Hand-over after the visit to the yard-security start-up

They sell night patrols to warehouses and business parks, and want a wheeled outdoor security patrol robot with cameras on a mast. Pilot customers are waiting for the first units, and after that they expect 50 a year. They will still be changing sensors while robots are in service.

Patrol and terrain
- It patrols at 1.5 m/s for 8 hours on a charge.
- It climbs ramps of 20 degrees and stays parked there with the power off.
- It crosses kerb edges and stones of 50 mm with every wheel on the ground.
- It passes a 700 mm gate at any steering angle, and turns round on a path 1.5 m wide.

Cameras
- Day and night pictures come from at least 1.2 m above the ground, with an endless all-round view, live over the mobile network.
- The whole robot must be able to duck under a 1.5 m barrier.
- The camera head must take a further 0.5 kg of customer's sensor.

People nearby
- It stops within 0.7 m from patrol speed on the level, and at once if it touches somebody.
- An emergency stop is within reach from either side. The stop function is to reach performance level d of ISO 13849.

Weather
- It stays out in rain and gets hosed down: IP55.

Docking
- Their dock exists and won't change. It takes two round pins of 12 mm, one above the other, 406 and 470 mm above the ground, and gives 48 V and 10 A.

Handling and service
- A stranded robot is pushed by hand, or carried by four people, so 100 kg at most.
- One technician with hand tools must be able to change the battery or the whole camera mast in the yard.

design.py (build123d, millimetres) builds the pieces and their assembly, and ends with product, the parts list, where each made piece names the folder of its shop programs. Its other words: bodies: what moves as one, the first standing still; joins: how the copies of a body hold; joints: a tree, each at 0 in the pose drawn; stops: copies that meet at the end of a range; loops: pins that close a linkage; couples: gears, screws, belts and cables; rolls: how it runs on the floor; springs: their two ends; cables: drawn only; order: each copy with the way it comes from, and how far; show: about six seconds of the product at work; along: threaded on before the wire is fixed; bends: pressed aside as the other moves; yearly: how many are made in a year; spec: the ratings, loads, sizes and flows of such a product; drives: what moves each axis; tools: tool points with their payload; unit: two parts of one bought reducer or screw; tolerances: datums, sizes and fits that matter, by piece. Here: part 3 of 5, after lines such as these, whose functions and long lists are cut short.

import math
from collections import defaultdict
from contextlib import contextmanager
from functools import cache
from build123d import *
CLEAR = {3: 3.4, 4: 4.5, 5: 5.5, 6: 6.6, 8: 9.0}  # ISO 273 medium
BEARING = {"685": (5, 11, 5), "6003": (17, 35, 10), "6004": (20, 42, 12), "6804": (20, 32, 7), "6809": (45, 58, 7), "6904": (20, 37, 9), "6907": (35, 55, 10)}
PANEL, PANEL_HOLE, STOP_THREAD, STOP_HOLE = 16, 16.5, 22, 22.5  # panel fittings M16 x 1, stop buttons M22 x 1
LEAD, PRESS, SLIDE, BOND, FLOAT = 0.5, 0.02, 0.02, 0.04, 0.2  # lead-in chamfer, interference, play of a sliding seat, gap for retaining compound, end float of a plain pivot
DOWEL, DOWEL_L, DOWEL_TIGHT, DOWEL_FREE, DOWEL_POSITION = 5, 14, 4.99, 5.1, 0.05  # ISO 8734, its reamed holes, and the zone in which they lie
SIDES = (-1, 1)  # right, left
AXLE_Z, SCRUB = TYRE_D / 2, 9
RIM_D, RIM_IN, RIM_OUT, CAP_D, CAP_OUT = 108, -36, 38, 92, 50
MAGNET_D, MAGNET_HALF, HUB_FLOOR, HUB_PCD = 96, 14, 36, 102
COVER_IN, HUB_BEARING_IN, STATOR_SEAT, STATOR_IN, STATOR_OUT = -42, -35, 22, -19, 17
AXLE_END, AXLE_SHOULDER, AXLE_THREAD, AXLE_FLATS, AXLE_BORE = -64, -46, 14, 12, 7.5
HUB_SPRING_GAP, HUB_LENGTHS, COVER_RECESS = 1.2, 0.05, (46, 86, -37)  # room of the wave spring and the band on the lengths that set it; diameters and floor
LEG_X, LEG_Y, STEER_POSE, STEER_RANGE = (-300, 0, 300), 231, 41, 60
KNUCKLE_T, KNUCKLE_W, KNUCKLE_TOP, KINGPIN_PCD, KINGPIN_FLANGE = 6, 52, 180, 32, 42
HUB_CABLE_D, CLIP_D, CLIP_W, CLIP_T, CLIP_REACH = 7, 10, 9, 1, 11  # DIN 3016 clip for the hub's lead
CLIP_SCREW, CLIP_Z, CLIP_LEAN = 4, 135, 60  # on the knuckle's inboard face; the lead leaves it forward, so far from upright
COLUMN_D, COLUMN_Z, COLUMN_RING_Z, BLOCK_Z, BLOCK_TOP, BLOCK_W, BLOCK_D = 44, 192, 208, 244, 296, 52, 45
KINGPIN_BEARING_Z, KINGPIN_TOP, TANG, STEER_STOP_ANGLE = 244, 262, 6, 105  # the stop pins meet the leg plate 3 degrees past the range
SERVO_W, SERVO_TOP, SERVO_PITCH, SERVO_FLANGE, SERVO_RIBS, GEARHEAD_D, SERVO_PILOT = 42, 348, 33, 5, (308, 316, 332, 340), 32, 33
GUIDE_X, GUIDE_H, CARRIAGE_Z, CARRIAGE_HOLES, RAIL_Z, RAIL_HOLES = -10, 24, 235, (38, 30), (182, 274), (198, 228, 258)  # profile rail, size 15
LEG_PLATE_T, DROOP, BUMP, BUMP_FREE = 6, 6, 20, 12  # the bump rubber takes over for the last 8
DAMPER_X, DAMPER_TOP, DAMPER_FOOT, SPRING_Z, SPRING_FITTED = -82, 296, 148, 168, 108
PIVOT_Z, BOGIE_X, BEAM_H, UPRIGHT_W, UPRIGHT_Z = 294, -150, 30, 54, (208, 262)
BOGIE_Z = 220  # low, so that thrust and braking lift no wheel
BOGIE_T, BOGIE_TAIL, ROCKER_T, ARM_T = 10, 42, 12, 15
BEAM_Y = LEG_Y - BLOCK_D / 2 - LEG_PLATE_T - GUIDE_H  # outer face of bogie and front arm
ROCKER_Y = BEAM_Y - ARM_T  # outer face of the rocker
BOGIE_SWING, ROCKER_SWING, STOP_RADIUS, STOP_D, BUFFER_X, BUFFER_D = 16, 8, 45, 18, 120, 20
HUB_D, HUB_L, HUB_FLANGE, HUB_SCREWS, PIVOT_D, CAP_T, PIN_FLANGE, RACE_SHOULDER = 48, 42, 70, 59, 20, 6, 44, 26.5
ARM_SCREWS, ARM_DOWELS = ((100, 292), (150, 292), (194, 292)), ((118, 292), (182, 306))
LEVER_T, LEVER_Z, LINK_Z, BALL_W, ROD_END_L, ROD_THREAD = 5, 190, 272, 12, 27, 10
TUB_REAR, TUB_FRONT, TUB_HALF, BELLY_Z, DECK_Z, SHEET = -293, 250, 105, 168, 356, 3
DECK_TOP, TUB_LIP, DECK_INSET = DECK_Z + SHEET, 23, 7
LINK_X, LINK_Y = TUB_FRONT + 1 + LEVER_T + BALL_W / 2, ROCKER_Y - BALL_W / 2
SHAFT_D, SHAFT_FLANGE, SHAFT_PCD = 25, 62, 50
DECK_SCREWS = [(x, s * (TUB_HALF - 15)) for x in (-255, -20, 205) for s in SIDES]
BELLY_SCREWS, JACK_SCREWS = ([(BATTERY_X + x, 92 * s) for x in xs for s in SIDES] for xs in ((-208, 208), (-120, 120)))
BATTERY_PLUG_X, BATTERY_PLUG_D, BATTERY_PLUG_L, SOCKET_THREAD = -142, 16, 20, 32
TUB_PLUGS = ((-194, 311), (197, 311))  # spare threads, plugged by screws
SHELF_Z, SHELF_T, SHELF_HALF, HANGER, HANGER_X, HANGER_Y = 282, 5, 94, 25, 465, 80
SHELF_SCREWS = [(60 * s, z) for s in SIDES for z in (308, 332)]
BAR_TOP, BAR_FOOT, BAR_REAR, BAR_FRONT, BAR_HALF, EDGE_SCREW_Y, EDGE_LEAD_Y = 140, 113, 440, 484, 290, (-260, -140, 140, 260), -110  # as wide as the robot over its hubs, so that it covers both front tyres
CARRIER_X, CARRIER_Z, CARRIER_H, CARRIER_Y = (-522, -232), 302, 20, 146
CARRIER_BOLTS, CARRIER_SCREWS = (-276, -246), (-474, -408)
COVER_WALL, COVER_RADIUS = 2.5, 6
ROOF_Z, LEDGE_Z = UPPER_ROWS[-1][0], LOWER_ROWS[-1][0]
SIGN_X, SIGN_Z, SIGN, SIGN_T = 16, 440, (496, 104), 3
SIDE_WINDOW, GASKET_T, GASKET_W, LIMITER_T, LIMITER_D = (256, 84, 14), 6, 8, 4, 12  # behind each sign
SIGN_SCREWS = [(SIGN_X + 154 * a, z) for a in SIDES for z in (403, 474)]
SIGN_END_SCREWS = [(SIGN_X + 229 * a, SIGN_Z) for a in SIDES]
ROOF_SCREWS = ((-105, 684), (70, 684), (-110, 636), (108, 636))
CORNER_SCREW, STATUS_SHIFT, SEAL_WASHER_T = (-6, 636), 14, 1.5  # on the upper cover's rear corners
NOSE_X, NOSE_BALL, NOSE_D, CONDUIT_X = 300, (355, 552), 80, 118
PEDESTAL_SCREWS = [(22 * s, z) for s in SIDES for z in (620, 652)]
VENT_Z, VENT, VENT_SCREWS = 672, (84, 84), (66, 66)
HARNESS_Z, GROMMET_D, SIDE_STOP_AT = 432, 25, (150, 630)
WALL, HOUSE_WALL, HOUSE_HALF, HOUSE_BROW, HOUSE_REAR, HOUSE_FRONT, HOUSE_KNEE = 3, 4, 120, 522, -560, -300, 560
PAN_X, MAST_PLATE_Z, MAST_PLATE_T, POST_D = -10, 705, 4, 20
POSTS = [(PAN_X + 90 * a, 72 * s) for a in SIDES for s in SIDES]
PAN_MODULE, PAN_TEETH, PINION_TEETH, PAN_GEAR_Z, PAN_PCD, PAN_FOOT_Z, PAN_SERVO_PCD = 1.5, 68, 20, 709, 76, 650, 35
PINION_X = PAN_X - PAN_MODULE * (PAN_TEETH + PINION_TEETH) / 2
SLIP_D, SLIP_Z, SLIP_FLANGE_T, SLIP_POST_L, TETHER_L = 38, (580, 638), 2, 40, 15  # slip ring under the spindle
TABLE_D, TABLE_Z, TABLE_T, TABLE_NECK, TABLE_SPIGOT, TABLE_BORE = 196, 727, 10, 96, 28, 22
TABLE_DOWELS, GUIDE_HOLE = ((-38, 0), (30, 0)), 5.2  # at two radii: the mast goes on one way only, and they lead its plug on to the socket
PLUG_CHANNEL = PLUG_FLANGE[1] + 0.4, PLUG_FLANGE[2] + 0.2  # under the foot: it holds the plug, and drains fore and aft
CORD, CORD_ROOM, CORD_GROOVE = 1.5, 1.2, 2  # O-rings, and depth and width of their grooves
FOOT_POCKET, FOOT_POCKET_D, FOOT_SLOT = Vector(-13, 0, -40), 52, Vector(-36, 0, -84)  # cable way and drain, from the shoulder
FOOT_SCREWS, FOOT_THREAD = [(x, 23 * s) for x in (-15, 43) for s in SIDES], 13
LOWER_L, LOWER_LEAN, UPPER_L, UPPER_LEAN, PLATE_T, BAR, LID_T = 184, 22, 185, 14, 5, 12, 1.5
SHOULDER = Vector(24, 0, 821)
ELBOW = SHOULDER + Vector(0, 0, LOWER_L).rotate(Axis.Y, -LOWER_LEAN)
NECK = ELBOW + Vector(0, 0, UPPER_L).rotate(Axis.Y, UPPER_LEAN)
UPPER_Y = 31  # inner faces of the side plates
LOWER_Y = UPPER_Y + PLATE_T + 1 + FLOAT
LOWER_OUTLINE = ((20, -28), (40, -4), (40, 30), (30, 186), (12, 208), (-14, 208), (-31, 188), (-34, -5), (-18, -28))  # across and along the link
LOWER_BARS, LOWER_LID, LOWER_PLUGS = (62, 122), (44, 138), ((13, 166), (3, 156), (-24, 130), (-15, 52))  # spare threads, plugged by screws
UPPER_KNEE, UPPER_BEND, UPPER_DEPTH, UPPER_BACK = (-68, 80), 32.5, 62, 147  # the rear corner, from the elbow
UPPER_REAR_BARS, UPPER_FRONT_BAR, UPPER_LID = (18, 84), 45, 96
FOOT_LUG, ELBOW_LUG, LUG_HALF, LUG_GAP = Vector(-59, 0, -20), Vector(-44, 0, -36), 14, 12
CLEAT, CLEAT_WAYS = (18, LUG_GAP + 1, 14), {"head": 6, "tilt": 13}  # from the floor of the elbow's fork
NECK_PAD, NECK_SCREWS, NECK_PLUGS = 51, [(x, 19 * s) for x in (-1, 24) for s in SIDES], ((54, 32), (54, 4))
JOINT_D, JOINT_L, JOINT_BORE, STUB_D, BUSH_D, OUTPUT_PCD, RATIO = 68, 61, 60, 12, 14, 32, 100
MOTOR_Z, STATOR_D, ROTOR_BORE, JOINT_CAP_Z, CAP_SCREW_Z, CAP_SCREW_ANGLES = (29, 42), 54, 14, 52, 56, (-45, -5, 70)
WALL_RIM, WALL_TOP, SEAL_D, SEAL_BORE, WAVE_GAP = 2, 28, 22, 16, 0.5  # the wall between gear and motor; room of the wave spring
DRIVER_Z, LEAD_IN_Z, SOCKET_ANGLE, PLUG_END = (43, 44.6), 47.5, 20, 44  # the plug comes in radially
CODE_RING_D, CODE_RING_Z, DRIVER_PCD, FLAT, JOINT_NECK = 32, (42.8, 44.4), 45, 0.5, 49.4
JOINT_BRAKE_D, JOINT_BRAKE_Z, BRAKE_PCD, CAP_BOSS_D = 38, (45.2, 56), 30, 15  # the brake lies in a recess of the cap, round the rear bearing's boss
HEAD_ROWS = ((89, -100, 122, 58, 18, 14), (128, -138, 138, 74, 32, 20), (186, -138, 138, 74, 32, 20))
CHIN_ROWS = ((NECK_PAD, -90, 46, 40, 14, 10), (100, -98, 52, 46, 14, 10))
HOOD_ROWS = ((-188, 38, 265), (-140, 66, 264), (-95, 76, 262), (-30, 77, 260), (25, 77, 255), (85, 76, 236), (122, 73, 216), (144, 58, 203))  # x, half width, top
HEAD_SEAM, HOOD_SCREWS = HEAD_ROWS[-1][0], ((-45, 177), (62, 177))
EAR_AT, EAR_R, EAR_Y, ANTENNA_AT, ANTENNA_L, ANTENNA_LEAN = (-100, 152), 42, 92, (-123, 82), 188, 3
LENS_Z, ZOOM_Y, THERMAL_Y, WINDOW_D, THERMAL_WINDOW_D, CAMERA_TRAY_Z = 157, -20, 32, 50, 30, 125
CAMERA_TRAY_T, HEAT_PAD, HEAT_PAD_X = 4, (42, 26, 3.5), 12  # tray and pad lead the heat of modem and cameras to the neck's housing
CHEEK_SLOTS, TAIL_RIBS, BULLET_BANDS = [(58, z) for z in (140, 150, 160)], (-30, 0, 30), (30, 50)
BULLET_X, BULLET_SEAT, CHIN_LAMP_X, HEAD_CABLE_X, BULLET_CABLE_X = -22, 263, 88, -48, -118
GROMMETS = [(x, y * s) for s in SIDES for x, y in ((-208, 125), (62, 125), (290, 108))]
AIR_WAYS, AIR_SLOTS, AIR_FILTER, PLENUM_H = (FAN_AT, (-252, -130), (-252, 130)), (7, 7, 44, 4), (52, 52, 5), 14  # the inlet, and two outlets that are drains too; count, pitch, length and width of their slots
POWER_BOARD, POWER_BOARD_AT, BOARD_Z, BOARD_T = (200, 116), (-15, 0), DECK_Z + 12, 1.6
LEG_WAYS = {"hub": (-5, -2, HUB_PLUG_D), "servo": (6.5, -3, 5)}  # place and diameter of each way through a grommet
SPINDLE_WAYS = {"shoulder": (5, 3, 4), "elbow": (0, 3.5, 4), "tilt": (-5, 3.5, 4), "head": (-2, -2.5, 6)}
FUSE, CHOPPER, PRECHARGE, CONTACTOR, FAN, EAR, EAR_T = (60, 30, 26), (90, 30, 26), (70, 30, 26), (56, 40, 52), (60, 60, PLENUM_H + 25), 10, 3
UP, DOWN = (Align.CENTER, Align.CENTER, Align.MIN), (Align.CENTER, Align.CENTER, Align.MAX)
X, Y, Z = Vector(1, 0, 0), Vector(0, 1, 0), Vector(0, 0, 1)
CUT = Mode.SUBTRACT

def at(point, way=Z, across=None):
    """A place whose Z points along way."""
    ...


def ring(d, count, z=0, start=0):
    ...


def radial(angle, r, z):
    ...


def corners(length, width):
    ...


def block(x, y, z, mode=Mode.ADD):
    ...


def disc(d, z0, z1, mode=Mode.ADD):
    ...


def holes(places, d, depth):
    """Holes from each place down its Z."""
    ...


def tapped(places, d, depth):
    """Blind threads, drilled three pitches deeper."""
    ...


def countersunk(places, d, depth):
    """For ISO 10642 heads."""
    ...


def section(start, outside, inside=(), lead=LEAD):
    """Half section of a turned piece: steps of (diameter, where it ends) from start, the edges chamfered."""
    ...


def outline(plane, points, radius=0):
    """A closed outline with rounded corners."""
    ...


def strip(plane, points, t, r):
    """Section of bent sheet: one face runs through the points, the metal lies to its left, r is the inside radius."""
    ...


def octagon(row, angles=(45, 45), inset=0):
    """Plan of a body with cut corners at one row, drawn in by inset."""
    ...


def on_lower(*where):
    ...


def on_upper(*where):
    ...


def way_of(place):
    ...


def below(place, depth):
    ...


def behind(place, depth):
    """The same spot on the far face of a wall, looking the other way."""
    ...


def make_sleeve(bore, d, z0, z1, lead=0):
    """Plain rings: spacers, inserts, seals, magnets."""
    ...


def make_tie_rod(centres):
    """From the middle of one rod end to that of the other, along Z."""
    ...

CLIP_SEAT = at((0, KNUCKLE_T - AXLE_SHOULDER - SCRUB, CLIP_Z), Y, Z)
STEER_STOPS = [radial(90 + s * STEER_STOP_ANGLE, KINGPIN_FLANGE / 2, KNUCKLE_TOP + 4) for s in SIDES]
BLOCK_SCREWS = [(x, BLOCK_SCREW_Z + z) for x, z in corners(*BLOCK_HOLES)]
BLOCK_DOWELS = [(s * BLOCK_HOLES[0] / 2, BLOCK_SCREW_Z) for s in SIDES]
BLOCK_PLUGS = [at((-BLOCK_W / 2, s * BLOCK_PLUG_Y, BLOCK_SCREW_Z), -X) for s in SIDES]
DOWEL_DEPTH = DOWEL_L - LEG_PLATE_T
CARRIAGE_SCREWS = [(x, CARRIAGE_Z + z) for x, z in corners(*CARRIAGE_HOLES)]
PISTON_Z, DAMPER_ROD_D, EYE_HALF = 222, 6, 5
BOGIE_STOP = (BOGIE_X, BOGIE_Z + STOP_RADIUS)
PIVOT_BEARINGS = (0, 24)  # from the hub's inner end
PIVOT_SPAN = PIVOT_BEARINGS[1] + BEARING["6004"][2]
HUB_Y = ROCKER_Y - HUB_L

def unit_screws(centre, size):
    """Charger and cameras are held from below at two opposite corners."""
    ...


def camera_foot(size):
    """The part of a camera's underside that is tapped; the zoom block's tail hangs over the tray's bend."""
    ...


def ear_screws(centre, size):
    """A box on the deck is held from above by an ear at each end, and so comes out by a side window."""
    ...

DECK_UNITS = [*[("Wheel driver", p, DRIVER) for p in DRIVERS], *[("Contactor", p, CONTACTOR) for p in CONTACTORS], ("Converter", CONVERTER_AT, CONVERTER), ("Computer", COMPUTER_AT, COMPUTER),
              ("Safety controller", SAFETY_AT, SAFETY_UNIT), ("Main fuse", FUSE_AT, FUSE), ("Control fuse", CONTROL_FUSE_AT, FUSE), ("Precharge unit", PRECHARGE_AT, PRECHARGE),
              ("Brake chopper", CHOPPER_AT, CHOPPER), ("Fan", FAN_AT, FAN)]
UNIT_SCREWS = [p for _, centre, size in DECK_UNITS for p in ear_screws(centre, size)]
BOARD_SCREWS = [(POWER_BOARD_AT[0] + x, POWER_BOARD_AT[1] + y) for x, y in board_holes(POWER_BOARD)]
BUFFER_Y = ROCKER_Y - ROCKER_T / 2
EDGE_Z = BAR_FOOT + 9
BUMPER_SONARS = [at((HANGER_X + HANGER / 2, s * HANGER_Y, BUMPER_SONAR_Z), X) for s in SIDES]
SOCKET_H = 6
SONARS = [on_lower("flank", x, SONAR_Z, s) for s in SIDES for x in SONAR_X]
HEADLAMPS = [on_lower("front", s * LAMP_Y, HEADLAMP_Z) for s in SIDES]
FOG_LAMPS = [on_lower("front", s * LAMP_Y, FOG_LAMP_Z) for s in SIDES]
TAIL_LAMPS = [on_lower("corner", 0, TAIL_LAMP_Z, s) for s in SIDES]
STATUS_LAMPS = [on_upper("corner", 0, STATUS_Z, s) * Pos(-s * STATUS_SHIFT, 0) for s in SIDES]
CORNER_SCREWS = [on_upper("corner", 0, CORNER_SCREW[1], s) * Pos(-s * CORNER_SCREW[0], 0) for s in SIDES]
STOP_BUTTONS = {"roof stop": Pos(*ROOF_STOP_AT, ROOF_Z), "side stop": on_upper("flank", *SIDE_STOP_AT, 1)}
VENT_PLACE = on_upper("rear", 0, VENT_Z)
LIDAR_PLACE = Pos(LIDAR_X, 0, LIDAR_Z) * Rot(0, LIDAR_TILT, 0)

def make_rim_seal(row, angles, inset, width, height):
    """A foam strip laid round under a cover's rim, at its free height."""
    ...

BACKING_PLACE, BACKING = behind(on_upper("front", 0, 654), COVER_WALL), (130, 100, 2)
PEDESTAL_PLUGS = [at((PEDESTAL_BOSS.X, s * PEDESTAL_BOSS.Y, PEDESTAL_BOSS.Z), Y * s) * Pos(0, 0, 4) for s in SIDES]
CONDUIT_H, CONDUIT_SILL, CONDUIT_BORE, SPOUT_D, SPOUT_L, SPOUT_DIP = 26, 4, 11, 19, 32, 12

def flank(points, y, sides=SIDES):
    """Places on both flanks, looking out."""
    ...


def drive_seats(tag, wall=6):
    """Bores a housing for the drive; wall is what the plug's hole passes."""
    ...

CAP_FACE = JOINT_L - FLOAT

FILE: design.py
def make_joint_cap():
    """A cartridge: stator, brake and driver are wired in it on the bench, and come out with it. The rear bearing slides in it, against a wave spring."""
    (_, seat, width), end = BEARING["685"], UPPER_Y + LOWER_Y + PLATE_T
    floor = JOINT_CAP_Z + width + WAVE_GAP
    with BuildPart() as cap:
        revolve(section(MOTOR_Z[0] - 0.5, [(JOINT_BORE - 0.05, JOINT_CAP_Z), (JOINT_BORE + 0.96, CAP_FACE), (STUB_D - 0.02, end)],
                        [(STATOR_D, MOTOR_Z[1] - 2), (STATOR_D - 2, JOINT_CAP_Z), (seat + SLIDE, floor), (9, floor + 0.5), (0, end)]))
        revolve(section(JOINT_CAP_Z, [(JOINT_BRAKE_D + 0.1, JOINT_BRAKE_Z[1])], [(CAP_BOSS_D, JOINT_BRAKE_Z[1])], 0), mode=CUT)
        countersunk(ring(BRAKE_PCD, 2, CAP_FACE, 90) + ring(DRIVER_PCD, 2, CAP_FACE, 90), 3, CAP_FACE - JOINT_CAP_Z)
        tapped([radial(a, JOINT_BORE / 2 + 0.48, CAP_SCREW_Z) for a in CAP_SCREW_ANGLES], 3, 6)
        holes([radial(SOCKET_ANGLE + turn, JOINT_BORE / 2, LEAD_IN_Z) for turn in (0, 180)], 6, 5)  # the driver goes in either way round
    return cap.part


JOINT_HALF = UPPER_Y - 1
LUG_ANGLE = math.degrees(math.atan2(ELBOW_LUG.Z, ELBOW_LUG.X)) + 180
LEAD_ANGLE, DRIVER_TURN = {"shoulder": 270, "elbow": -45 - LUG_ANGLE, "tilt": 185}, {"shoulder": 180, "elbow": 180, "tilt": 0}  # where each drive's cable comes in
CLOCK = {tag: angle + SOCKET_ANGLE + DRIVER_TURN[tag] for tag, angle in LEAD_ANGLE.items()}
FOOT_Z = TABLE_Z + TABLE_T - SHOULDER.Z
LEAD_IN_Y = LEAD_IN_Z - UPPER_Y


def joint_outline(points, hollows=()):
    """The drive's barrel, blended into a foot, lug or pad."""
    with BuildSketch(Plane.XZ) as shape:
        Circle(JOINT_D / 2)
        add(outline(Plane.XY, points))
        fillet([v for v in shape.vertices() if abs(Vector(v).length - JOINT_D / 2) < 0.01 and abs(v.Y) > 0.01], 9)
        fillet([v for v in shape.vertices() if any((Vector(v) - Vector(p)).length < 0.01 for p in points if p not in hollows)], 3)
        for p in hollows:
            fillet(shape.vertices().sort_by_distance(p)[0], 12)
    return shape.sketch


def make_mast_foot():
    lug, rear = FOOT_LUG, -48
    base, root = [(rear, FOOT_Z), (28, FOOT_Z), (28, -10)], (rear, -58)
    with BuildPart() as foot:
        extrude(joint_outline(base + [(-20, 14), (rear, -16)]), JOINT_HALF, both=True)
        extrude(joint_outline(base + [(-20, 10), (lug.X - 8, lug.Z + 9), (lug.X - 10, lug.Z - 6), root], [root]), LUG_HALF, both=True)
        drive_seats("shoulder", 14)
        holes([at(lug + Y * LUG_HALF, Y)], 5, 2 * LUG_HALF)
        holes([FOOT_POCKET], FOOT_POCKET_D, FOOT_POCKET.Z - FOOT_Z)
        with BuildSketch(Plane.YZ.offset(FOOT_SLOT.X)):
            SlotCenterToCenter(-2 * FOOT_SLOT.Z, LUG_GAP, rotation=90)
        extrude(amount=-40, mode=CUT)
        tapped(underside := [at((x - SHOULDER.X, y, FOOT_Z), -Z) for x, y in FOOT_SCREWS], 6, FOOT_THREAD)
        holes(underside, 6 + 2 * CORD_GROOVE, CORD_ROOM)
        with Locations((0, 0, FOOT_Z)):
            Box(-2 * rear, *PLUG_CHANNEL, align=UP, mode=CUT)
    return foot.part


def make_elbow_housing():
    """Its lug points to -X."""
    reach = ELBOW_LUG.length
    with BuildPart() as housing:
        extrude(joint_outline([(0, 22), (-reach - 8, 7), (-reach - 8, -7), (0, -22)]), LUG_HALF, both=True)
        with Locations(at((0, 0, 0), Y)):
            disc(JOINT_D, -JOINT_HALF, JOINT_HALF)
        drive_seats("elbow")
        holes([at((-reach, LUG_HALF, 0), Y)], 5, 2 * LUG_HALF)
        block((-reach - 9, -JOINT_D / 2 - 0.5), (-LUG_GAP / 2, LUG_GAP / 2), (-30, 30), CUT)  # cable way
    return housing.part


def make_cable_cleat():
    """Lies on the floor of the elbow's fork, whose cheeks squeeze it shut on the cables; its slit is left out"""
    with BuildPart() as cleat:
        Box(*CLEAT, align=(Align.MAX, Align.CENTER, Align.CENTER))
        for name, x in CLEAT_WAYS.items():
            holes([(-x, 0, CLEAT[2] / 2)], SPINDLE_WAYS[name][2], CLEAT[2])
    return cleat.part


def make_neck_housing():
    with BuildPart() as housing:
        extrude(joint_outline([(-12, 0), (10, -20), (62, -4), (62, 40), (50, NECK_PAD), (-12, NECK_PAD)]), JOINT_HALF, both=True)
        drive_seats("tilt")
        tapped([(x, y, NECK_PAD) for x, y in NECK_SCREWS], 5, 12)
        tapped([at((x, -JOINT_HALF, z), -Y) for x, z in NECK_PLUGS], 4, 7)
    return housing.part


# ======== Mast links. The plates are drawn in side view, Z toward the robot's right.
def side_view(origin, y, turn=0):
    return at(origin + Y * y, -Y, X) * Rot(0, 0, turn)


def on_edge(a, b, y):
    """The frame on a plate's edge at height y: X along it toward b, Y into the plate."""
    a, b = Vector(a), Vector(b)
    return Pos(a + (b - a) * ((y - a.Y) / (b.Y - a.Y))) * Rot(0, 0, math.degrees(math.atan2(b.Y - a.Y, b.X - a.X)))


LOWER_FACES = [on_edge(*LOWER_OUTLINE[2:4], y) for y in LOWER_BARS]
BACK = Pos(*UPPER_KNEE) * Rot(0, 0, 90 - UPPER_BEND)  # X up the upper link's back, Y out of it
UPPER_FACES = [BACK * Pos(u, 0) * Rot(0, 0, 180) for u in UPPER_REAR_BARS] + [BACK * Pos(UPPER_FRONT_BAR, -UPPER_DEPTH)]
BAR_CENTRE, LID_SCREW_Y = Pos(0, LID_T + BAR / 2), 13
NECK_AT = Pos((NECK - ELBOW).X, (NECK - ELBOW).Z)


def on_back(u, v=0):
    p = (BACK * Pos(u, -v)).position
    return p.X, p.Y


def lower_plate(driven):
    with BuildPart() as plate:
        extrude(outline(Plane.XY, LOWER_OUTLINE, 8), PLATE_T)
        holes([(0, LOWER_L, PLATE_T)], BUSH_D, PLATE_T)
        holes([(0, 0, PLATE_T)], STUB_D if driven else BUSH_D, PLATE_T)
        holes([face * BAR_CENTRE * Pos(0, 0, PLATE_T) for face in LOWER_FACES], CLEAR[5], PLATE_T)
        if driven:
            holes(ring(OUTPUT_PCD, 4, PLATE_T), CLEAR[5], PLATE_T)
            holes([(a, b, PLATE_T) for a, b in LOWER_PLUGS], 5, PLATE_T)
    return plate.part


def make_lower_plate_right():
    return lower_plate(True)


def make_lower_plate_left():
    return lower_plate(False)


def upper_plate(driven):
    outer = Pos(0, 0, PLATE_T) if driven else Rot(180, 0, 0)
    with BuildPart() as plate:
        with BuildSketch():
            add(outline(Plane.XY, [UPPER_KNEE, (UPPER_KNEE[0], 0), (-37, -29), (0, -20), (-3, 32), on_back(16, UPPER_DEPTH), on_back(UPPER_BACK - 3, UPPER_DEPTH), on_back(UPPER_BACK + 14, 20), on_back(UPPER_BACK)], 4))
            with Locations(Pos(), NECK_AT):
                Circle(27)
        extrude(amount=PLATE_T)
        holes([p * Pos(0, 0, PLATE_T) for p in (Pos(), NECK_AT)], STUB_D if driven else BUSH_D, PLATE_T)
        countersunk([face * BAR_CENTRE * outer for face in UPPER_FACES] + [p * q for p in (Pos(), NECK_AT) for q in ring(OUTPUT_PCD, 4, PLATE_T, 45) if driven], 5, PLATE_T)
    return plate.part


def make_upper_plate_right():
    return upper_plate(True)


def make_upper_plate_left():
    return upper_plate(False)


def link_bar(half):
    with BuildPart() as bar:
        Box(BAR, BAR, 2 * half)
        tapped([at((0, 0, s * half), Z * s) for s in SIDES], 5, 10)
        holes([at((0, BAR / 2, s * LID_SCREW_Y), Y) for s in SIDES], 3, BAR)
    return bar.part


def make_lower_bar():
    return link_bar(LOWER_Y)


def make_upper_bar():
    return link_bar(UPPER_Y)


def lid_screws(face):
    return [face * at((0, 0, s * LID_SCREW_Y), -Y) for s in SIDES]


def make_lower_lid():
    ends = [on_edge(*LOWER_OUTLINE[2:4], y).position for y in LOWER_LID]
    with BuildPart() as lid:
        extrude(strip(Plane.XY, ends, LID_T, LID_T), LOWER_Y - 0.3, both=True)
        holes([p for face in LOWER_FACES for p in lid_screws(face)], CLEAR[3], LID_T)
    return lid.part


def make_upper_back_lid():
    with BuildPart() as lid:
        extrude(strip(Plane.XY, [on_back(UPPER_LID), UPPER_KNEE, (UPPER_KNEE[0], 2)], LID_T, 2.5), UPPER_Y - 0.3, both=True)
        holes([p for face in UPPER_FACES[:2] for p in lid_screws(face)], CLEAR[3], LID_T)
        for place in (BACK * Pos(sum(UPPER_REAR_BARS) / 2, 0) * at((0, 0, 0), Y, X), at((UPPER_KNEE[0], 38, 0), -X, Y)):
            with BuildSketch(Plane(place)):
                with GridLocations(0, 9, 1, 5):
                    SlotOverall(46, 2, mode=Mode.ADD)
            extrude(amount=-LID_T, mode=CUT)
    return lid.part


def make_upper_front_lid():
    with BuildPart() as lid:
        extrude(strip(Plane.XY, [on_back(20, UPPER_DEPTH), on_back(106, UPPER_DEPTH)], LID_T, LID_T), UPPER_Y - 0.3, both=True)
        holes(lid_screws(UPPER_FACES[2]), CLEAR[3], LID_T)
    return lid.part


def make_shoulder_spacer():
    with BuildPart() as spacer:
        add(make_sleeve(STUB_D + 0.1, 48, 0, LOWER_Y - UPPER_Y, LEAD))
        holes(ring(OUTPUT_PCD, 4, LOWER_Y - UPPER_Y), CLEAR[5], LOWER_Y - UPPER_Y)
    return spacer.part


def make_thrust_collar():
    """Between the shoulder drive's cap and the left bush: the link, and the gear with it, can move no further than the end float."""
    return make_sleeve(STUB_D + 0.1, 21, 0, LOWER_Y - UPPER_Y, LEAD)


def make_level_rod():
    """With the lower link it makes a four-bar that keeps the elbow's housing nearly level."""
    return make_tie_rod((ELBOW + ELBOW_LUG - SHOULDER - FOOT_LUG).length)


def make_rocker_rod():
    return make_tie_rod(LINK_Z - LEVER_Z)


# ======== Head
HEAD_REAR, HEAD_FRONT, HEAD_HALF = HEAD_ROWS[-1][1:4]
ANTENNA_SEATS = [Pos(ANTENNA_AT[0], s * ANTENNA_AT[1], HEAD_SEAM - 1) * Rot(0, -ANTENNA_LEAN, 0) for s in SIDES]


WINDOWS = {"Camera window": (at((HEAD_FRONT, ZOOM_Y, LENS_Z), X), WINDOW_D), "Thermal window": (at((HEAD_FRONT, THERMAL_Y, LENS_Z - 12), X), THERMAL_WINDOW_D)}


def make_hood_seal():
    return make_rim_seal((HEAD_SEAM - 2, *HEAD_ROWS[-1][1:]), (45, 45), 0, WALL, 3)


def make_head_shell():
    def lobes(r, reach, top):
        with BuildPart() as both:
            with BuildSketch(Plane.XZ):
                with Locations(EAR_AT):
                    RegularPolygon(r, 6, rotation=30)
            extrude(amount=reach, both=True)
            block((-200, 0), (-40, 40), (0, 300), CUT)
            split(bisect_by=Plane.XY.offset(top), keep=Keep.BOTTOM)
        return both.part
    raised = lambda rows: [(rows[0][0] + WALL, *rows[0][1:]), *rows[1:]]
    with BuildPart() as shell:
        for rows in (HEAD_ROWS, CHIN_ROWS):
            loft([octagon(row) for row in rows], ruled=True)
        add(lobes(EAR_R, EAR_Y, HEAD_SEAM))
        for s in SIDES:
            with Locations((ANTENNA_AT[0], s * ANTENNA_AT[1], 0)):
                disc(19, 166, HEAD_SEAM)
            extrude(outline(Plane.XZ.offset(-s * HEAD_HALF), [(-40, 170), (-22, 132), (96, 132), (102, 150), (86, 168)], 5), 3, dir=Y * s)  # cheek
        loft([octagon(row, inset=WALL + 0.5 * (k == 0)) for k, row in enumerate(raised(HEAD_ROWS))], ruled=True, mode=CUT)
        loft([octagon(row, inset=WALL) for row in raised(CHIN_ROWS)], ruled=True, mode=CUT)
        add(lobes(EAR_R - 3.5, EAR_Y - WALL, 173), mode=CUT)
        holes([(x, y, NECK_PAD + WALL) for x, y in NECK_SCREWS], CLEAR[5], WALL)
        holes([(HEAD_CABLE_X, 0, NECK_PAD + WALL)], GROMMET_D, WALL)
        holes([(CHIN_LAMP_X, 0, HEAD_ROWS[0][0] + WALL)] + flank([EAR_AT], EAR_Y), PANEL_HOLE, WALL)
        holes(flank(HOOD_SCREWS, HEAD_HALF), CLEAR[3], WALL)
        with Locations((HEAT_PAD_X, 0, NECK_PAD)):
            Box(*HEAT_PAD[:2], WALL, align=UP, mode=CUT)
        for place in flank(CHEEK_SLOTS, HEAD_HALF + 3):
            with BuildSketch(Plane(place)):
                SlotOverall(40, 4)
            extrude(amount=-2, mode=CUT)
        for place, d in WINDOWS.values():
            holes([place], d - 8, WALL)
            holes([place], d + 0.6, 1.5)
        add(make_hood_seal(), mode=CUT)
        holes([below(p, -3) for p in ANTENNA_SEATS], 20, 3)
        holes(ANTENNA_SEATS, 7, 20)
    return shell.part


def make_head_hood():
    def arch(x, half, top, wall=0):
        low, high = HEAD_SEAM + wall, top - wall
        with BuildSketch(Plane.YZ.offset(x)) as shape:
            Polygon((wall - half, low), (half - wall, low), (half - wall - 0.28 * (high - low), high), (wall - half + 0.28 * (high - low), high), align=None)
            fillet(shape.vertices().group_by(Axis.Y)[-1], 0.22 * (high - low))
        return shape.sketch
    inner = HEAD_HALF - WALL
    with BuildPart() as room:
        loft([arch(*row, WALL) for row in HOOD_ROWS])
        block((HEAD_REAR + WALL, HEAD_FRONT - 4), (-100, 100), (100, 300), Mode.INTERSECT)
    with BuildPart() as hood:
        loft([arch(*row) for row in HOOD_ROWS])
        extrude(outline(Plane.XZ, [(HEAD_REAR, 180), (HEAD_REAR, 222), (HOOD_ROWS[0][0] - 2, 260), (-200, 180)]), 100, both=True, mode=CUT)  # under the tail
        for y in TAIL_RIBS:
            block((HEAD_REAR - 3, HEAD_REAR + 1), (y - 4, y + 4), (HEAD_SEAM + 4, 226))
        add(room.part, mode=CUT)
        extrude(outline(Plane.XY.offset(HEAD_SEAM - 1), [(-124, -56), (116, -56), (116, 56), (-124, 56)], 20), WALL + 2, mode=CUT)
        for s in SIDES:
            for x, z in HOOD_SCREWS:
                block((x - 8, x + 8), (s * (inner - 8), s * inner), (z - 6, HEAD_SEAM + 1))
        holes(flank(HOOD_SCREWS, inner), 2.2, 8)
        with Locations((BULLET_X, 0, 0)):
            disc(28, BULLET_SEAT - 12, BULLET_SEAT)
        holes([(BULLET_X, 0, BULLET_SEAT)], CLEAR[6], 12)
        holes([(BULLET_CABLE_X, 0, 270)], 12, 20)
    return hood.part


ZOOM, THERMAL, MODEM = (84, 50, 55), (44, 30, 32), (52, 48, 30)
MODEM_AT = Pos(4, 0, NECK_PAD + WALL + CAMERA_TRAY_T) * Rot(0, 0, 90)
MODEM_SOCKETS = [(-y, -x) for x in (-16, 0, 16) for y in (17, 0, -17)]
MODEM_PORTS = [MODEM_AT * Pos(x, y, MODEM[2] + SOCKET_H) for x, y in MODEM_SOCKETS]
MODEM_SCREWS = [MODEM_AT * Pos(x, y) for x, y in ear_screws((0, 0), MODEM)]
CAMERAS = (("Zoom camera", (84, ZOOM_Y), ZOOM), ("Thermal camera", (102, THERMAL_Y), THERMAL))
CAMERA_Z = CAMERA_TRAY_Z + CAMERA_TRAY_T

def make_camera_tray():
    floor, t = NECK_PAD + WALL, CAMERA_TRAY_T
    with BuildPart() as tray:
        extrude(strip(Plane.XZ, [(-22, floor), (41, floor), (41, CAMERA_TRAY_Z), (126, CAMERA_TRAY_Z)], t, t), 28, both=True)
        block((-14, 22), (-36, 36), (floor, floor + t))
        block((54, 126), (-49, 49), (CAMERA_TRAY_Z, CAMERA_Z))
        countersunk([(x, y, floor + t) for x, y in NECK_SCREWS], 5, t)
        holes(MODEM_SCREWS, 4, t)
        holes([(x, y, CAMERA_Z) for _, centre, size in CAMERAS for x, y in unit_screws(centre, camera_foot(size))], CLEAR[4], t)
    return tray.part


def make_heat_pad():
    """Fills its window in the shell's floor; the tray squeezes it from 3.5 to 3."""
    with BuildPart() as pad:
        Box(*HEAT_PAD, align=UP)
    return pad.part


def make_camera(size, lens, reach, height):
    with BuildPart() as camera:
        Box(*size, align=UP)
        chamfer(camera.edges().filter_by(Axis.X).group_by(Axis.Z)[-1], 4)
        with Locations(at((size[0] / 2, 0, height), X)):
            disc(lens, 0, reach)
            disc(lens - 5, reach - 2, reach, CUT)
        holes([at((x, y, 0), -Z) for x, y in unit_screws((0, 0), camera_foot(size))], 4, 9)
    return camera.part


def make_camera_window(d=WINDOW_D):
    with BuildPart() as window:
        disc(d, 0, 2)
    return window.part


def make_beacon():
    with BuildPart() as beacon:
        revolve(section(0, [(58, 4), (50, 15)], lead=0))
        fillet(beacon.edges().group_by(Axis.Z)[-1], 10)
        disc(PANEL, -10, 0)
    return beacon.part


def make_antenna():
    with BuildPart() as antenna:
        revolve(outline(Plane.XZ, [(0, -8), (3, -8), (3, 0), (8.5, 0), (8.5, 30), (4.2, ANTENNA_L - 2), (2.5, ANTENNA_L), (0, ANTENNA_L)]))
    return antenna.part


BULLET_Z, BULLET_SPAN = 33, (-15, 72)


def make_bullet_camera():
    with BuildPart() as camera:
        with Locations(at((0, 0, BULLET_Z), X)):
            disc(56, *BULLET_SPAN)
        fillet(camera.edges().filter_by(GeomType.CIRCLE), 6)
        for x in BULLET_BANDS:
            add(at((0, 0, BULLET_Z), X) * make_sleeve(54, 58, x, x + 2), mode=CUT)
        holes([at((BULLET_SPAN[1], 0, BULLET_Z), X)], 38, 4)
        disc(24, 0, 12)
        holes([at((0, 0, 0), -Z)], 6, 11)
    return camera.part


# ======== Where each copy goes, on which body, and in which order
PLACES, BODIES, JOINS, ORDER, HARDWARE = defaultdict(list), defaultdict(list, chassis=[]), [], [], {}
bench = [ORDER]
WORDS = {"ISO4762": "Cap screw", "ISO7380": "Button screw", "ISO10642": "Countersunk screw", "ISO4017": "Jack screw", "TAPPING": "Tapping screw"}


def copy(piece, place, body):
    PLACES[piece].append(place)
    BODIES[body].append(name := f"{piece}-{len(PLACES[piece])}")
    return name


def xyz(vector):
    return [round(v, 4) for v in vector]


def step(names, way, travel, then=()):
    """then: the further straight moves of a way that turns a corner."""
    way_in = {"path": [xyz(move) for move in (way * travel, *then)]} if then else {"from": xyz(way), "travel": travel} if bench[-1] else {}
    bench[-1].append({"put": list(names), **way_in})


def join(kind, name, *others):
    JOINS.extend([name, other, kind] for other in others)


def fit(piece, place, body="chassis", way=None, travel=80, **joined):
    """Puts one copy, from along its own Z unless way is given; press=, glue= or weld= name what it is joined to."""
    step([name := copy(piece, place, body)], way_of(place) if way is None else way, travel)
    for kind, other in joined.items():
        join(kind, name, other)
    return name


def fit_unit(parts, way, travel=80):
    """The fixed and the moving part of one bought unit, in one step."""
    step(names := [copy(*part) for part in parts], way, travel)
    return names


def fit_all(piece, places, body="chassis", travel=12, then=(), **joined):
    """Like copies; those that come from the same side share a step."""
    names, ways = [copy(piece, p, body) for p in places], defaultdict(list)
    for name, place in zip(names, places):
        ways[tuple(xyz(way_of(place)))].append(name)
        for kind, other in joined.items():
            join(kind, name, other)
    for way, group in ways.items():
        step(group, Vector(way), travel, then)
    return names


def screws(kind, d, length, places, body="chassis", then=()):
    size = f"{d}x{length}" if kind == "TAPPING" else f"M{d}x{length}"
    HARDWARE[piece := f"{WORDS[kind]} {size}" + " with nylon patch" * (kind != "TAPPING")] = (kind, d, length, f"{kind} {size}")
    return fit_all(piece, places, body, length + 2, then)


def bearing(size, place, inner, outer, way, travel=60):
    return fit_unit([(f"Bearing {size} inner ring", place, inner), (f"Bearing {size} outer ring", place, outer)], way, travel)


def seat(rings, shaft, housing):
    join("press", rings[0], shaft)
    join("press", rings[1], housing)


@contextmanager
def aside(name):
    """What is put meanwhile is built on the bench as a group."""
    bench.append(steps := [])
    yield "@" + name
    ORDER.append({"group": name, "steps": bench.pop()})


def tie_rod(piece, body, start, end, balls):
    """A rod with an eye screwed on each end; balls gives each eye's axis and the body its ball is screwed to."""
    along = (end - start).normalized()
    with aside(body) as group:
        fit(piece, at(start, along), body)
        for point, toward, (axis, owner) in zip((start, end), (along, -along), balls):
            fit_unit([("Rod end", at(point, axis, toward), body), ("Rod end ball", at(point, axis, toward), owner)], -toward, 20)
    return group


def side_name(s):
    return "right" if s < 0 else "left"


def beam_place(outer, t, s):
    """For a plate drawn in side view, whose outer face is so far from the middle."""
    return side_view(Vector(0, 0, 0), outer if s > 0 else t - outer)


def outboard(x, y, z, s):
    return at((x, s * y, z), Y * s, X)


def inboard(x, y, z, s):
    return at((x, s * y, z), Y * -s, X)


# ---- Legs
LEGS = []


def build_hub(tag, axis):
    fixed, wheel, out = f"{tag} knuckle", f"{tag} wheel", way_of(axis)
    with aside(f"{tag} hub rotor") as rotor:
        shell = fit("Hub shell", axis, wheel)
        join("press", bearing("6003", axis * Pos(0, 0, HUB_FLOOR), fixed, wheel, -out, 100)[1], shell)
        magnets = fit("Hub magnet ring", axis, wheel, -out, glue=shell)
        tyre = fit("Tyre", axis, wheel, travel=100, glue=shell)
    with aside(f"{tag} hub lid") as lid:
        cover = fit("Hub cover", axis, wheel)
        near = bearing("6904", axis * Pos(0, 0, HUB_BEARING_IN), fixed, wheel, out)
        fit("Hub code ring", axis, wheel, glue=cover)
        fit("Hub lip seal", axis, wheel, -out, press=cover)
        fit("Hub O ring", axis * Pos(0, 0, RIM_IN + 3), wheel)
    with aside(f"{tag} hub") as hub:
        axle = fit("Axle", axis, fixed)
        fit("Axle key", axis, fixed, Plane(axis).x_dir, 10)
        stator = fit("Hub stator", axis, fixed, glue=axle)
        fit("Hub encoder", axis, fixed, -out, glue=stator)
        join("glue", fit_unit([("Hub brake", axis, fixed), ("Hub brake disc", axis, wheel)], out)[0], axle)
        fit("Hub wave spring", axis * Pos(0, 0, HUB_FLOOR - HUB_SPRING_GAP), fixed, travel=20)
        step([rotor], out, 120)
        step([lid], -out, 60)
        seat(near, axle, cover)
        screws("ISO7380", 3, 12, [behind(axis * p, 0) for p in ring(HUB_PCD, 4, COVER_IN, 45)], wheel)
    return hub, stator, magnets, tyre


def build_leg(x, s, beam, beam_t):
    """Hangs one leg on its beam: damper, plate with the guide, and the steering unit with its wheel."""
    tag = f"{side_name(s)} {('rear', 'middle', 'front')[LEG_X.index(x)]}"
    slider, knuckle, out, centre = f"{tag} leg", f"{tag} knuckle", Y * s, Pos(x, s * LEG_Y)
    upright, turn, plate_y = centre * Rot(0, 0, 90 + 90 * s), -STEER_POSE * s * x / LEG_X[2], LEG_Y - BLOCK_D / 2
    steered = upright * Rot(0, 0, turn)
    axis, clip = steered * at((0, -SCRUB, AXLE_Z), -Y, X), steered * CLIP_SEAT * Rot(0, 0, s * (90 - CLIP_LEAN))
    hub, stator, magnets, tyre = build_hub(tag, axis)
    with aside(slider) as leg:
        housing = fit("Steering housing", centre, slider)
        fit_all("Dowel", [inboard(x + a, plate_y + DOWEL_DEPTH, z, s) for a, z in BLOCK_DOWELS], slider, press=housing)
        screws("ISO7380", 4, 5, [centre * p for p in BLOCK_PLUGS], slider)
        rings = [bearing(size, upright * Pos(0, 0, z), knuckle, slider, way, 80) for size, z, way in (("6904", COLUMN_Z, -Z), ("6804", KINGPIN_BEARING_Z, Z))]
        kingpin = fit("Kingpin", steered, knuckle, -Z, 90)
        for pair in rings:
            seat(pair, kingpin, housing)
        fit_all("Dowel", [below(steered * p, DOWEL_L / 2) for p in STEER_STOPS], knuckle, press=kingpin)
        fit("Kingpin circlip", upright, knuckle, snap=kingpin)
        servo = fit_unit([("Steering servo", centre, slider), ("Steering servo output", steered, knuckle)], Z)
        screws("ISO4762", 3, 10, [upright * Pos(a, b, BLOCK_TOP + SERVO_FLANGE) for a, b in corners(SERVO_PITCH, SERVO_PITCH)], slider)
        fit("Knuckle", steered, knuckle, -Z, 20)
        screws("ISO7380", 5, 12, [behind(steered * p, 0) for p in ring(KINGPIN_PCD, 4, KNUCKLE_TOP - KNUCKLE_T, 45)], knuckle)
        step([hub], way_of(axis), 120)
        fit("Axle nut with thread lock", behind(axis, KNUCKLE_T - AXLE_SHOULDER), knuckle, travel=20)
        fit("Lead clip", clip, knuckle, travel=20)
        screws("ISO7380", CLIP_SCREW, 6, [clip * Pos(0, 0, CLIP_T)], knuckle)
    guide, damper = Pos(x + GUIDE_X, s * (BEAM_Y + GUIDE_H)) * Rot(0, 0, 90 - 90 * s), Pos(x + DAMPER_X, s * (BEAM_Y + GUIDE_H / 2)) * Rot(0, 0, 90 + 90 * s)
    with aside(f"{tag} guide") as plate:
        fit(f"Leg plate {side_name(s)}", Pos(x, 0) * beam_place(plate_y, LEG_PLATE_T, s), slider)
        fit_unit([("Leg rail", guide, slider), ("Leg carriage", guide, beam)], -out)
        screws("ISO10642", 5, 12, [outboard(x + GUIDE_X, plate_y, z, s) for z in RAIL_HOLES], slider)
    *strut, rubber, spring = fit_unit([("Damper body", damper, beam), ("Damper rod", damper, slider), ("Bump rubber", damper, slider), ("Damper spring", damper * Pos(0, 0, SPRING_Z), beam)], out)
    screws("ISO4762", 6, 30, [outboard(x + DAMPER_X, BEAM_Y + GUIDE_H / 2 + EYE_HALF, DAMPER_TOP, s)], beam)
    step([plate], out, 80)
    screws("ISO7380", 5, beam_t + 10, [inboard(x + GUIDE_X + a, BEAM_Y - beam_t, z, s) for a, z in CARRIAGE_SCREWS], beam)
    screws("ISO4762", 6, 25, [inboard(x + DAMPER_X, BEAM_Y + GUIDE_H / 2 - EYE_HALF, DAMPER_FOOT, s)], slider)
    step([leg], out, 200)
    screws("ISO4762", 5, 50, [outboard(x + a, LEG_Y + BLOCK_D / 2, z, s) for a, z in BLOCK_SCREWS], slider)
    LEGS.append(dict(tag=tag, x=x, side=s, beam=beam, turn=turn, upright=upright, steered=steered, axis=axis, clip=clip, damper=damper, strut=strut, rubber=rubber, spring=spring, servo=servo, motor=[stator, magnets], tyre=tyre))


def pivot_cap(place, body):
    fit("Pivot cap", place, body, travel=20)
    screws("ISO10642", 8, 20, [place * Pos(0, 0, CAP_T)], body)


def build_side(s, shaft):
    """Rocker and bogie with their three legs, hung on the cross shaft."""
    rocker, bogie, out, rings = f"{side_name(s)} rocker", f"{side_name(s)} bogie", Y * s, {}
    with aside(rocker) as rocker_group:
        beam = fit("Rocker", beam_place(ROCKER_Y, ROCKER_T, s), rocker)
        for x, z, inner in ((0, PIVOT_Z, "chassis"), (BOGIE_X, BOGIE_Z, bogie)):
            pivot = outboard(x, HUB_Y, z, s)
            hub = fit("Pivot hub", pivot, rocker, -out)
            screws("ISO4762", 5, 16, [behind(pivot * p, 0) for p in ring(HUB_SCREWS, 4, HUB_L - ROCKER_T - 6, 45)], rocker)
            first = bearing("6004", pivot, inner, rocker, -out)
            fit("Pivot spacer", pivot, inner)
            rings[x] = hub, (first, bearing("6004", pivot * Pos(0, 0, PIVOT_BEARINGS[1]), inner, rocker, out))
        pin = fit("Bogie pin", pivot, bogie)
        pivot_cap(behind(pivot, 0), bogie)
        fit_all("Dowel", [outboard(x, ROCKER_Y - DOWEL_L / 2, z, s) for x, z in ARM_DOWELS], rocker, press=beam)
        fit("Front arm", beam_place(BEAM_Y, ARM_T, s), rocker, out)
        screws("ISO4762", 8, 25, [outboard(x, BEAM_Y, z, s) for x, z in ARM_SCREWS], rocker)
        build_leg(LEG_X[2], s, rocker, ARM_T)
    for x, journal in ((0, shaft), (BOGIE_X, pin)):
        for pair in rings[x][1]:
            seat(pair, journal, rings[x][0])
    step([rocker_group], out, 200)
    pivot_cap(outboard(0, HUB_Y + PIVOT_SPAN, PIVOT_Z, s), "chassis")
    with aside(bogie) as bogie_group:
        frame = fit("Bogie", beam_place(BEAM_Y, BOGIE_T, s), bogie)
        for x in LEG_X[1::-1]:
            build_leg(x, s, bogie, BOGIE_T)
    step([bogie_group], out, 200)
    pivot_cap(outboard(BOGIE_X, BEAM_Y, BOGIE_Z, s), bogie)
    stop = fit("Bogie stop sleeve", place := outboard(BOGIE_STOP[0], ROCKER_Y, BOGIE_STOP[1], s), rocker, travel=20)
    fit("Bogie stop screw with nylon patch", place, rocker, travel=35)
    return dict(rocker=beam, bogie=frame, stop=stop, pin=pin)


# ---- Tub and running gear
HOME = Pos()
pan = fit("Tub pan", HOME)
for piece, spots in (("Clinch nut M5", BELLY_SCREWS), ("Clinch nut M6", JACK_SCREWS)):
    fit_all(piece, [Pos(x, y, BELLY_Z + SHEET) for x, y in spots], travel=200, press=pan)
walls = {s: fit(f"Tub side {side_name(s)}", HOME, way=Y * s, weld=pan) for s in SIDES}
for s in SIDES:
    fit_all("Clinch nut M5", [at((x, y, DECK_Z - SHEET), -Z) for x, y in DECK_SCREWS if y * s > 0], then=[Y * -40 * s, Z * 40], press=walls[s])
    fit_all("Clinch nut M5", [inboard(x, TUB_HALF - SHEET, z, s) for x, z in TUB_PLUGS], travel=40, then=[Z * 80], press=walls[s])
    screws("ISO7380", 5, 10, [outboard(x, TUB_HALF, z, s) for x, z in TUB_PLUGS])
fit_all("Clinch nut M5", [at((TUB_FRONT - SHEET, y, z), -X) for y, z in SHELF_SCREWS], press=pan)
LEVER_AT = at((TUB_FRONT + 1, 0, LEVER_Z), X, Y)
with aside("cross lever") as group:
    lever = fit("Cross lever", LEVER_AT, "cross lever")
    fit("Flanged bush", behind(LEVER_AT, 0), "cross lever", press=lever)
step([group], X, 40)
fit("Lever screw", below(LEVER_AT, 1))
fit("Lock nut M8", at((TUB_FRONT - SHEET, 0, LEVER_Z), -X), travel=14)
cross_shaft = fit("Cross shaft", at((0, 0, PIVOT_Z), Y), travel=320)
for s in SIDES:
    fit("Shaft flange", flange := at((0, s * TUB_HALF, PIVOT_Z), Y * s, Z))
    screws("ISO7380", 5, 10, [behind(flange * p, SHEET) for p in ring(SHAFT_PCD, 4, 0, 45)], then=[Y * -30 * s, Z * 100])
    fit("Carrier rail", Pos(0, s * TUB_HALF, CARRIER_Z + CARRIER_H / 2) * Rot(90 - 90 * s, 0, 0), way=Y * s)
    screws("ISO4762", 8, 40, [outboard(x, CARRIER_Y - 16, CARRIER_Z + CARRIER_H / 2, s) for x in CARRIER_BOLTS])
    fit_all("Lock nut M8", [inboard(x, TUB_HALF - SHEET, CARRIER_Z + CARRIER_H / 2, s) for x in CARRIER_BOLTS], travel=40, then=[Z * 80])
GEAR = {s: build_side(s, cross_shaft) for s in SIDES}
for s in SIDES:
    low, high = Vector(LINK_X, s * LINK_Y, LEVER_Z), Vector(LINK_X, s * LINK_Y, LINK_Z)
    step([tie_rod("Rocker rod", f"{side_name(s)} rocker rod", low, high, [(X, "cross lever"), (Y * -s, f"{side_name(s)} rocker")])], Vector(1, -s, 0).normalized(), 12)
    screws("ISO7380", 5, 20, [at(low + X * BALL_W / 2, X)], "cross lever")
    screws("ISO7380", 5, 20, [at(high - Y * s * BALL_W / 2, Y * -s)], f"{side_name(s)} rocker")

# ---- Front bar
fit("Bumper shelf", HOME, way=X)
screws("ISO7380", 5, 12, [at((TUB_FRONT + SHELF_T, y, z), X) for y, z in SHELF_SCREWS])
with aside("bumper") as group:
    fit("Bumper bar", HOME)
    fit("Safety edge", HOME, way=X)
    screws("ISO7380", 5, 12, [at((BAR_FRONT - SHEET, y, EDGE_Z), -X) for y in EDGE_SCREW_Y])
    fit_all("Bumper hanger", [Pos(HANGER_X, s * HANGER_Y) for s in SIDES])
    screws("ISO7380", 8, 20, [at((HANGER_X, s * HANGER_Y, BAR_TOP - SHEET), -Z) for s in SIDES])
    fit_all("Bumper sonar", BUMPER_SONARS, travel=30)
step([group], X, 100)
screws("ISO7380", 8, 20, [Pos(HANGER_X, s * HANGER_Y, SHELF_Z + SHELF_T) for s in SIDES])

# ---- Deck with the electrics
BUFFER_L = round(DECK_Z - PIVOT_Z - (BEAM_H / 2 / math.cos(math.radians(ROCKER_SWING)) + (BUFFER_X + BUFFER_D / 2) * math.tan(math.radians(ROCKER_SWING))), 1)
HUB_SOCKETS = []


def leg_way(k, name):
    """Where a leg's socket or cable passes the deck."""
    (x, y), (a, b, _) = GROMMETS[k], LEG_WAYS[name]
    return Pos(x + a, y + (b if y < 0 else -b), DECK_TOP)


with aside("deck") as group:
    deck = fit("Deck", HOME)
    fit_all("Clinch nut M4", [behind(on_lower("flank", x, z, s), COVER_WALL + SHEET) for x, z in SIGN_SCREWS for s in SIDES], press=deck)
    fit_all("Clinch nut M5", [Pos(BUFFER_X, s * (BUFFER_Y + 4), DECK_TOP) for s in SIDES], press=deck)
    BUFFERS = fit_all("Rocker buffer", [at((BUFFER_X, s * (BUFFER_Y + 4), DECK_Z), -Z) for s in SIDES])
    for k, (x, y) in enumerate(GROMMETS):
        grommet = fit("Bumper grommet" if k == 2 else "Leg grommet", Pos(x, y, DECK_TOP) if y < 0 else behind(Pos(x, y, DECK_TOP), SHEET), travel=12, press=deck)
        HUB_SOCKETS.append(fit("Hub socket", leg_way(k, "hub"), travel=25, press=grommet))
    fit("Battery socket", Pos(BATTERY_PLUG_X, 0, DECK_TOP), travel=90)
    fit("Battery socket nut", at((BATTERY_PLUG_X, 0, DECK_Z), -Z), travel=90)
    fit("Deck seal", HOME, way=-Z, glue=deck)
    fit_all("Clinch nut M4", [at((x, y, DECK_Z), -Z) for x, y in UNIT_SCREWS], press=deck)
    fit_all("Board standoff", [Pos(x, y, DECK_Z) for x, y in BOARD_SCREWS], travel=20, press=deck)
    fit_all("Air filter", [Pos(x, y, DECK_TOP) for x, y in AIR_WAYS], glue=deck)
    fit("Power board", Pos(*POWER_BOARD_AT, BOARD_Z))
    screws("ISO7380", 3, 8, [Pos(x, y, BOARD_Z + BOARD_T) for x, y in BOARD_SCREWS])
    for name, centre, size in DECK_UNITS:
        fit(name, Pos(*centre, DECK_TOP))
    screws("ISO7380", 4, 10, [Pos(x, y, DECK_TOP + EAR_T) for x, y in UNIT_SCREWS])
    fit_all("Mast post", [Pos(x, y) for x, y in POSTS])
    screws("ISO7380", 8, 20, [at((x, y, DECK_Z), -Z) for x, y in POSTS])
step([group], Z, 100)
screws("ISO7380", 5, 12, [Pos(x, y, DECK_TOP) for x, y in DECK_SCREWS])
for k, socket in enumerate(HUB_SOCKETS):
    fit("Hub plug", leg_way(k, "hub"), way=-Z, travel=12, press=socket)


def panel(piece, places, wall, body="chassis", nut="Panel nut", then=()):
    """Fittings through a wall, each with its nut."""
    fit_all(piece, places, body, 40)
    fit_all(nut, [behind(p, wall) for p in places], body, 45 if then else 32 if nut != "Panel nut" else 14, then)


with aside("lower cover") as group:
    cover = fit("Lower cover", HOME)
    fit("Ledge seal", HOME, glue=cover)
    fit_all("Well nut M4", [on_lower("flank", x, z, s) for x, z in SIGN_END_SCREWS for s in SIDES], press=cover)
    fit("Harness grommet", below(on_lower("rear", 0, HARNESS_Z), (COVER_WALL + SHEET) / 2) * Rot(0, 180, 0), press=cover)
    for piece, places in (("Sonar", SONARS), ("Headlamp", HEADLAMPS), ("Fog lamp", FOG_LAMPS), ("Tail lamp", TAIL_LAMPS), ("Nose camera", [Pos(NOSE_X, 0, LEDGE_Z)])):
        panel(piece, places, COVER_WALL)
step([group], Z, 380)


def close_window(s):
    """Each sign is the lid of a side window; the right one stays off until all is plugged in."""
    place, spots = below(on_lower("flank", SIGN_X, SIGN_Z, s), -LIMITER_T), [on_lower("flank", x, z, s) for x, z in SIGN_SCREWS]
    with aside(f"{side_name(s)} sign") as group:
        sign = fit("Sign plate", place)
        fit("Sign gasket", place, way=-way_of(place), glue=sign)
        fit("Sign stiffener", place, way=-way_of(place), glue=sign)
        fit_all("Sign spacer", [behind(p, -LIMITER_T) for p in spots])
    step([group], way_of(place), 30)
    screws("ISO7380", 4, 16, [below(on_lower("flank", x, z, s), -LIMITER_T - SIGN_T) for x, z in SIGN_SCREWS + SIGN_END_SCREWS])


close_window(1)

# ---- Mast plate with the pan drive
PAN_AT, PINION_AT, IN_MESH = Pos(PAN_X, 0), Pos(PINION_X, 0, MAST_PLATE_Z - MAST_PLATE_T), Rot(0, 0, 180 / PINION_TEETH)
with aside("pan drive") as group:
    plate = fit("Mast plate", HOME)
    fit_all("Clinch nut M4", [behind(on_upper("flank", x, z, s), COVER_WALL + MAST_PLATE_T) for x, z in ROOF_SCREWS for s in SIDES], press=plate)
    pan_housing = fit("Pan housing", PAN_AT, way=-Z)
    screws("ISO7380", 4, 12, [PAN_AT * p for p in ring(PAN_PCD, 4, MAST_PLATE_Z, 45)])
    PAN_SERVO = fit_unit([("Pan servo", PINION_AT, "chassis"), ("Pan servo output", PINION_AT * IN_MESH, "pan pinion")], -Z)
    screws("ISO7380", 3, 10, [PINION_AT * p for p in ring(PAN_SERVO_PCD, 4, MAST_PLATE_T, 45)])
    pinion = fit("Pan pinion", Pos(PINION_X, 0, PAN_GEAR_Z - 0.5) * IN_MESH, "pan pinion", glue=PAN_SERVO[1])
    pairs = [bearing("6907", PAN_AT * Pos(0, 0, z), "turntable", "chassis", way) for z, way in ((PAN_FOOT_Z, -Z), (MAST_PLATE_Z - 10, Z))]
    spindle = fit("Pan spindle", PAN_AT, "turntable")
    for pair in pairs:
        seat(pair, spindle, pan_housing)
    fit("Pan circlip", PAN_AT, "turntable", -Z, snap=spindle)
    fit_all("Dowel", [PAN_AT * Pos(x, y, TABLE_Z - DOWEL_L / 2) for x, y in TABLE_DOWELS], "turntable", press=spindle)
    arm = PAN_AT * at((0, PAN_PCD / 2, SLIP_Z[1]), -Z)
    fit("Slip ring standoff", below(arm, SLIP_POST_L + TETHER_L), travel=12)
    fit("Slip ring tether", below(arm, TETHER_L), travel=12)
    join("press", fit_unit([("Slip ring", PAN_AT, "chassis"), ("Slip ring rotor", PAN_AT, "turntable")], -Z)[1], spindle)
    screws("ISO7380", 4, 6, [below(arm, -SLIP_FLANGE_T)])
    fit("Mast socket", PAN_AT, "turntable", press=spindle)
step([group], Z, 150)
screws("ISO7380", 8, 20, [Pos(x, y, MAST_PLATE_Z) for x, y in POSTS])

with aside("lidar") as lidar_group:
    fit("Lidar pedestal", HOME)
    screws("TAPPING", 2.9, 9.5, PEDESTAL_PLUGS)
    fit_unit([("Lidar", LIDAR_PLACE, "chassis"), ("Lidar window", LIDAR_PLACE, "chassis")], way_of(LIDAR_PLACE))
    fit("Large washer M6", behind(LIDAR_PLACE, 2 * WALL), travel=10)
    screws("ISO7380", 6, 16, [behind(LIDAR_PLACE, 2 * WALL + 1.6)])


def sealed_screws(places):
    fit_all("Sealing washer M4", places)
    screws("ISO7380", 4, 12, [below(p, -SEAL_WASHER_T) for p in places])


with aside("upper cover") as group:
    cover = fit("Upper cover", HOME)
    fit("Pan seal", Pos(PAN_X, 0, ROOF_Z), glue=cover)
    fit("Vent filter", behind(VENT_PLACE, COVER_WALL), travel=20, glue=cover)
    panel("Status lamp", STATUS_LAMPS, COVER_WALL)
    panel("Stop button", list(STOP_BUTTONS.values()), COVER_WALL, nut="Stop button nut")
    fit("Vent panel", VENT_PLACE)
    screws("ISO7380", 4, 10, [VENT_PLACE * Pos(x, y, LID_T) for x, y in corners(*VENT_SCREWS)])
    sealed_screws(CORNER_SCREWS)
    fit_all("Lock nut M4", [behind(p, COVER_WALL) for p in [VENT_PLACE * Pos(x, y) for x, y in corners(*VENT_SCREWS)] + CORNER_SCREWS])
    step([lidar_group], way_of(on_upper("front", 0, 636)), 60)
    fit("Lidar backing", BACKING_PLACE, travel=20)
    screws("TAPPING", 4.2, 16, [behind(on_upper("front", y, z), COVER_WALL + BACKING[2]) for y, z in PEDESTAL_SCREWS])
    with aside("conduit") as conduit:
        elbow = fit("Conduit elbow", Pos(CONDUIT_X, 0, ROOF_Z))
        fit("Conduit seal", Pos(CONDUIT_X, 0, ROOF_Z + CONDUIT_SILL), way=-Z, travel=20, press=elbow)
    step([conduit], Z, 40)
    fit("Panel nut", at((CONDUIT_X, 0, ROOF_Z - COVER_WALL), -Z), travel=14)
step([group], Z, 260)
sealed_screws([on_upper("flank", x, z, s) for x, z in ROOF_SCREWS for s in SIDES])

# ---- Mast
DRIVES = {}
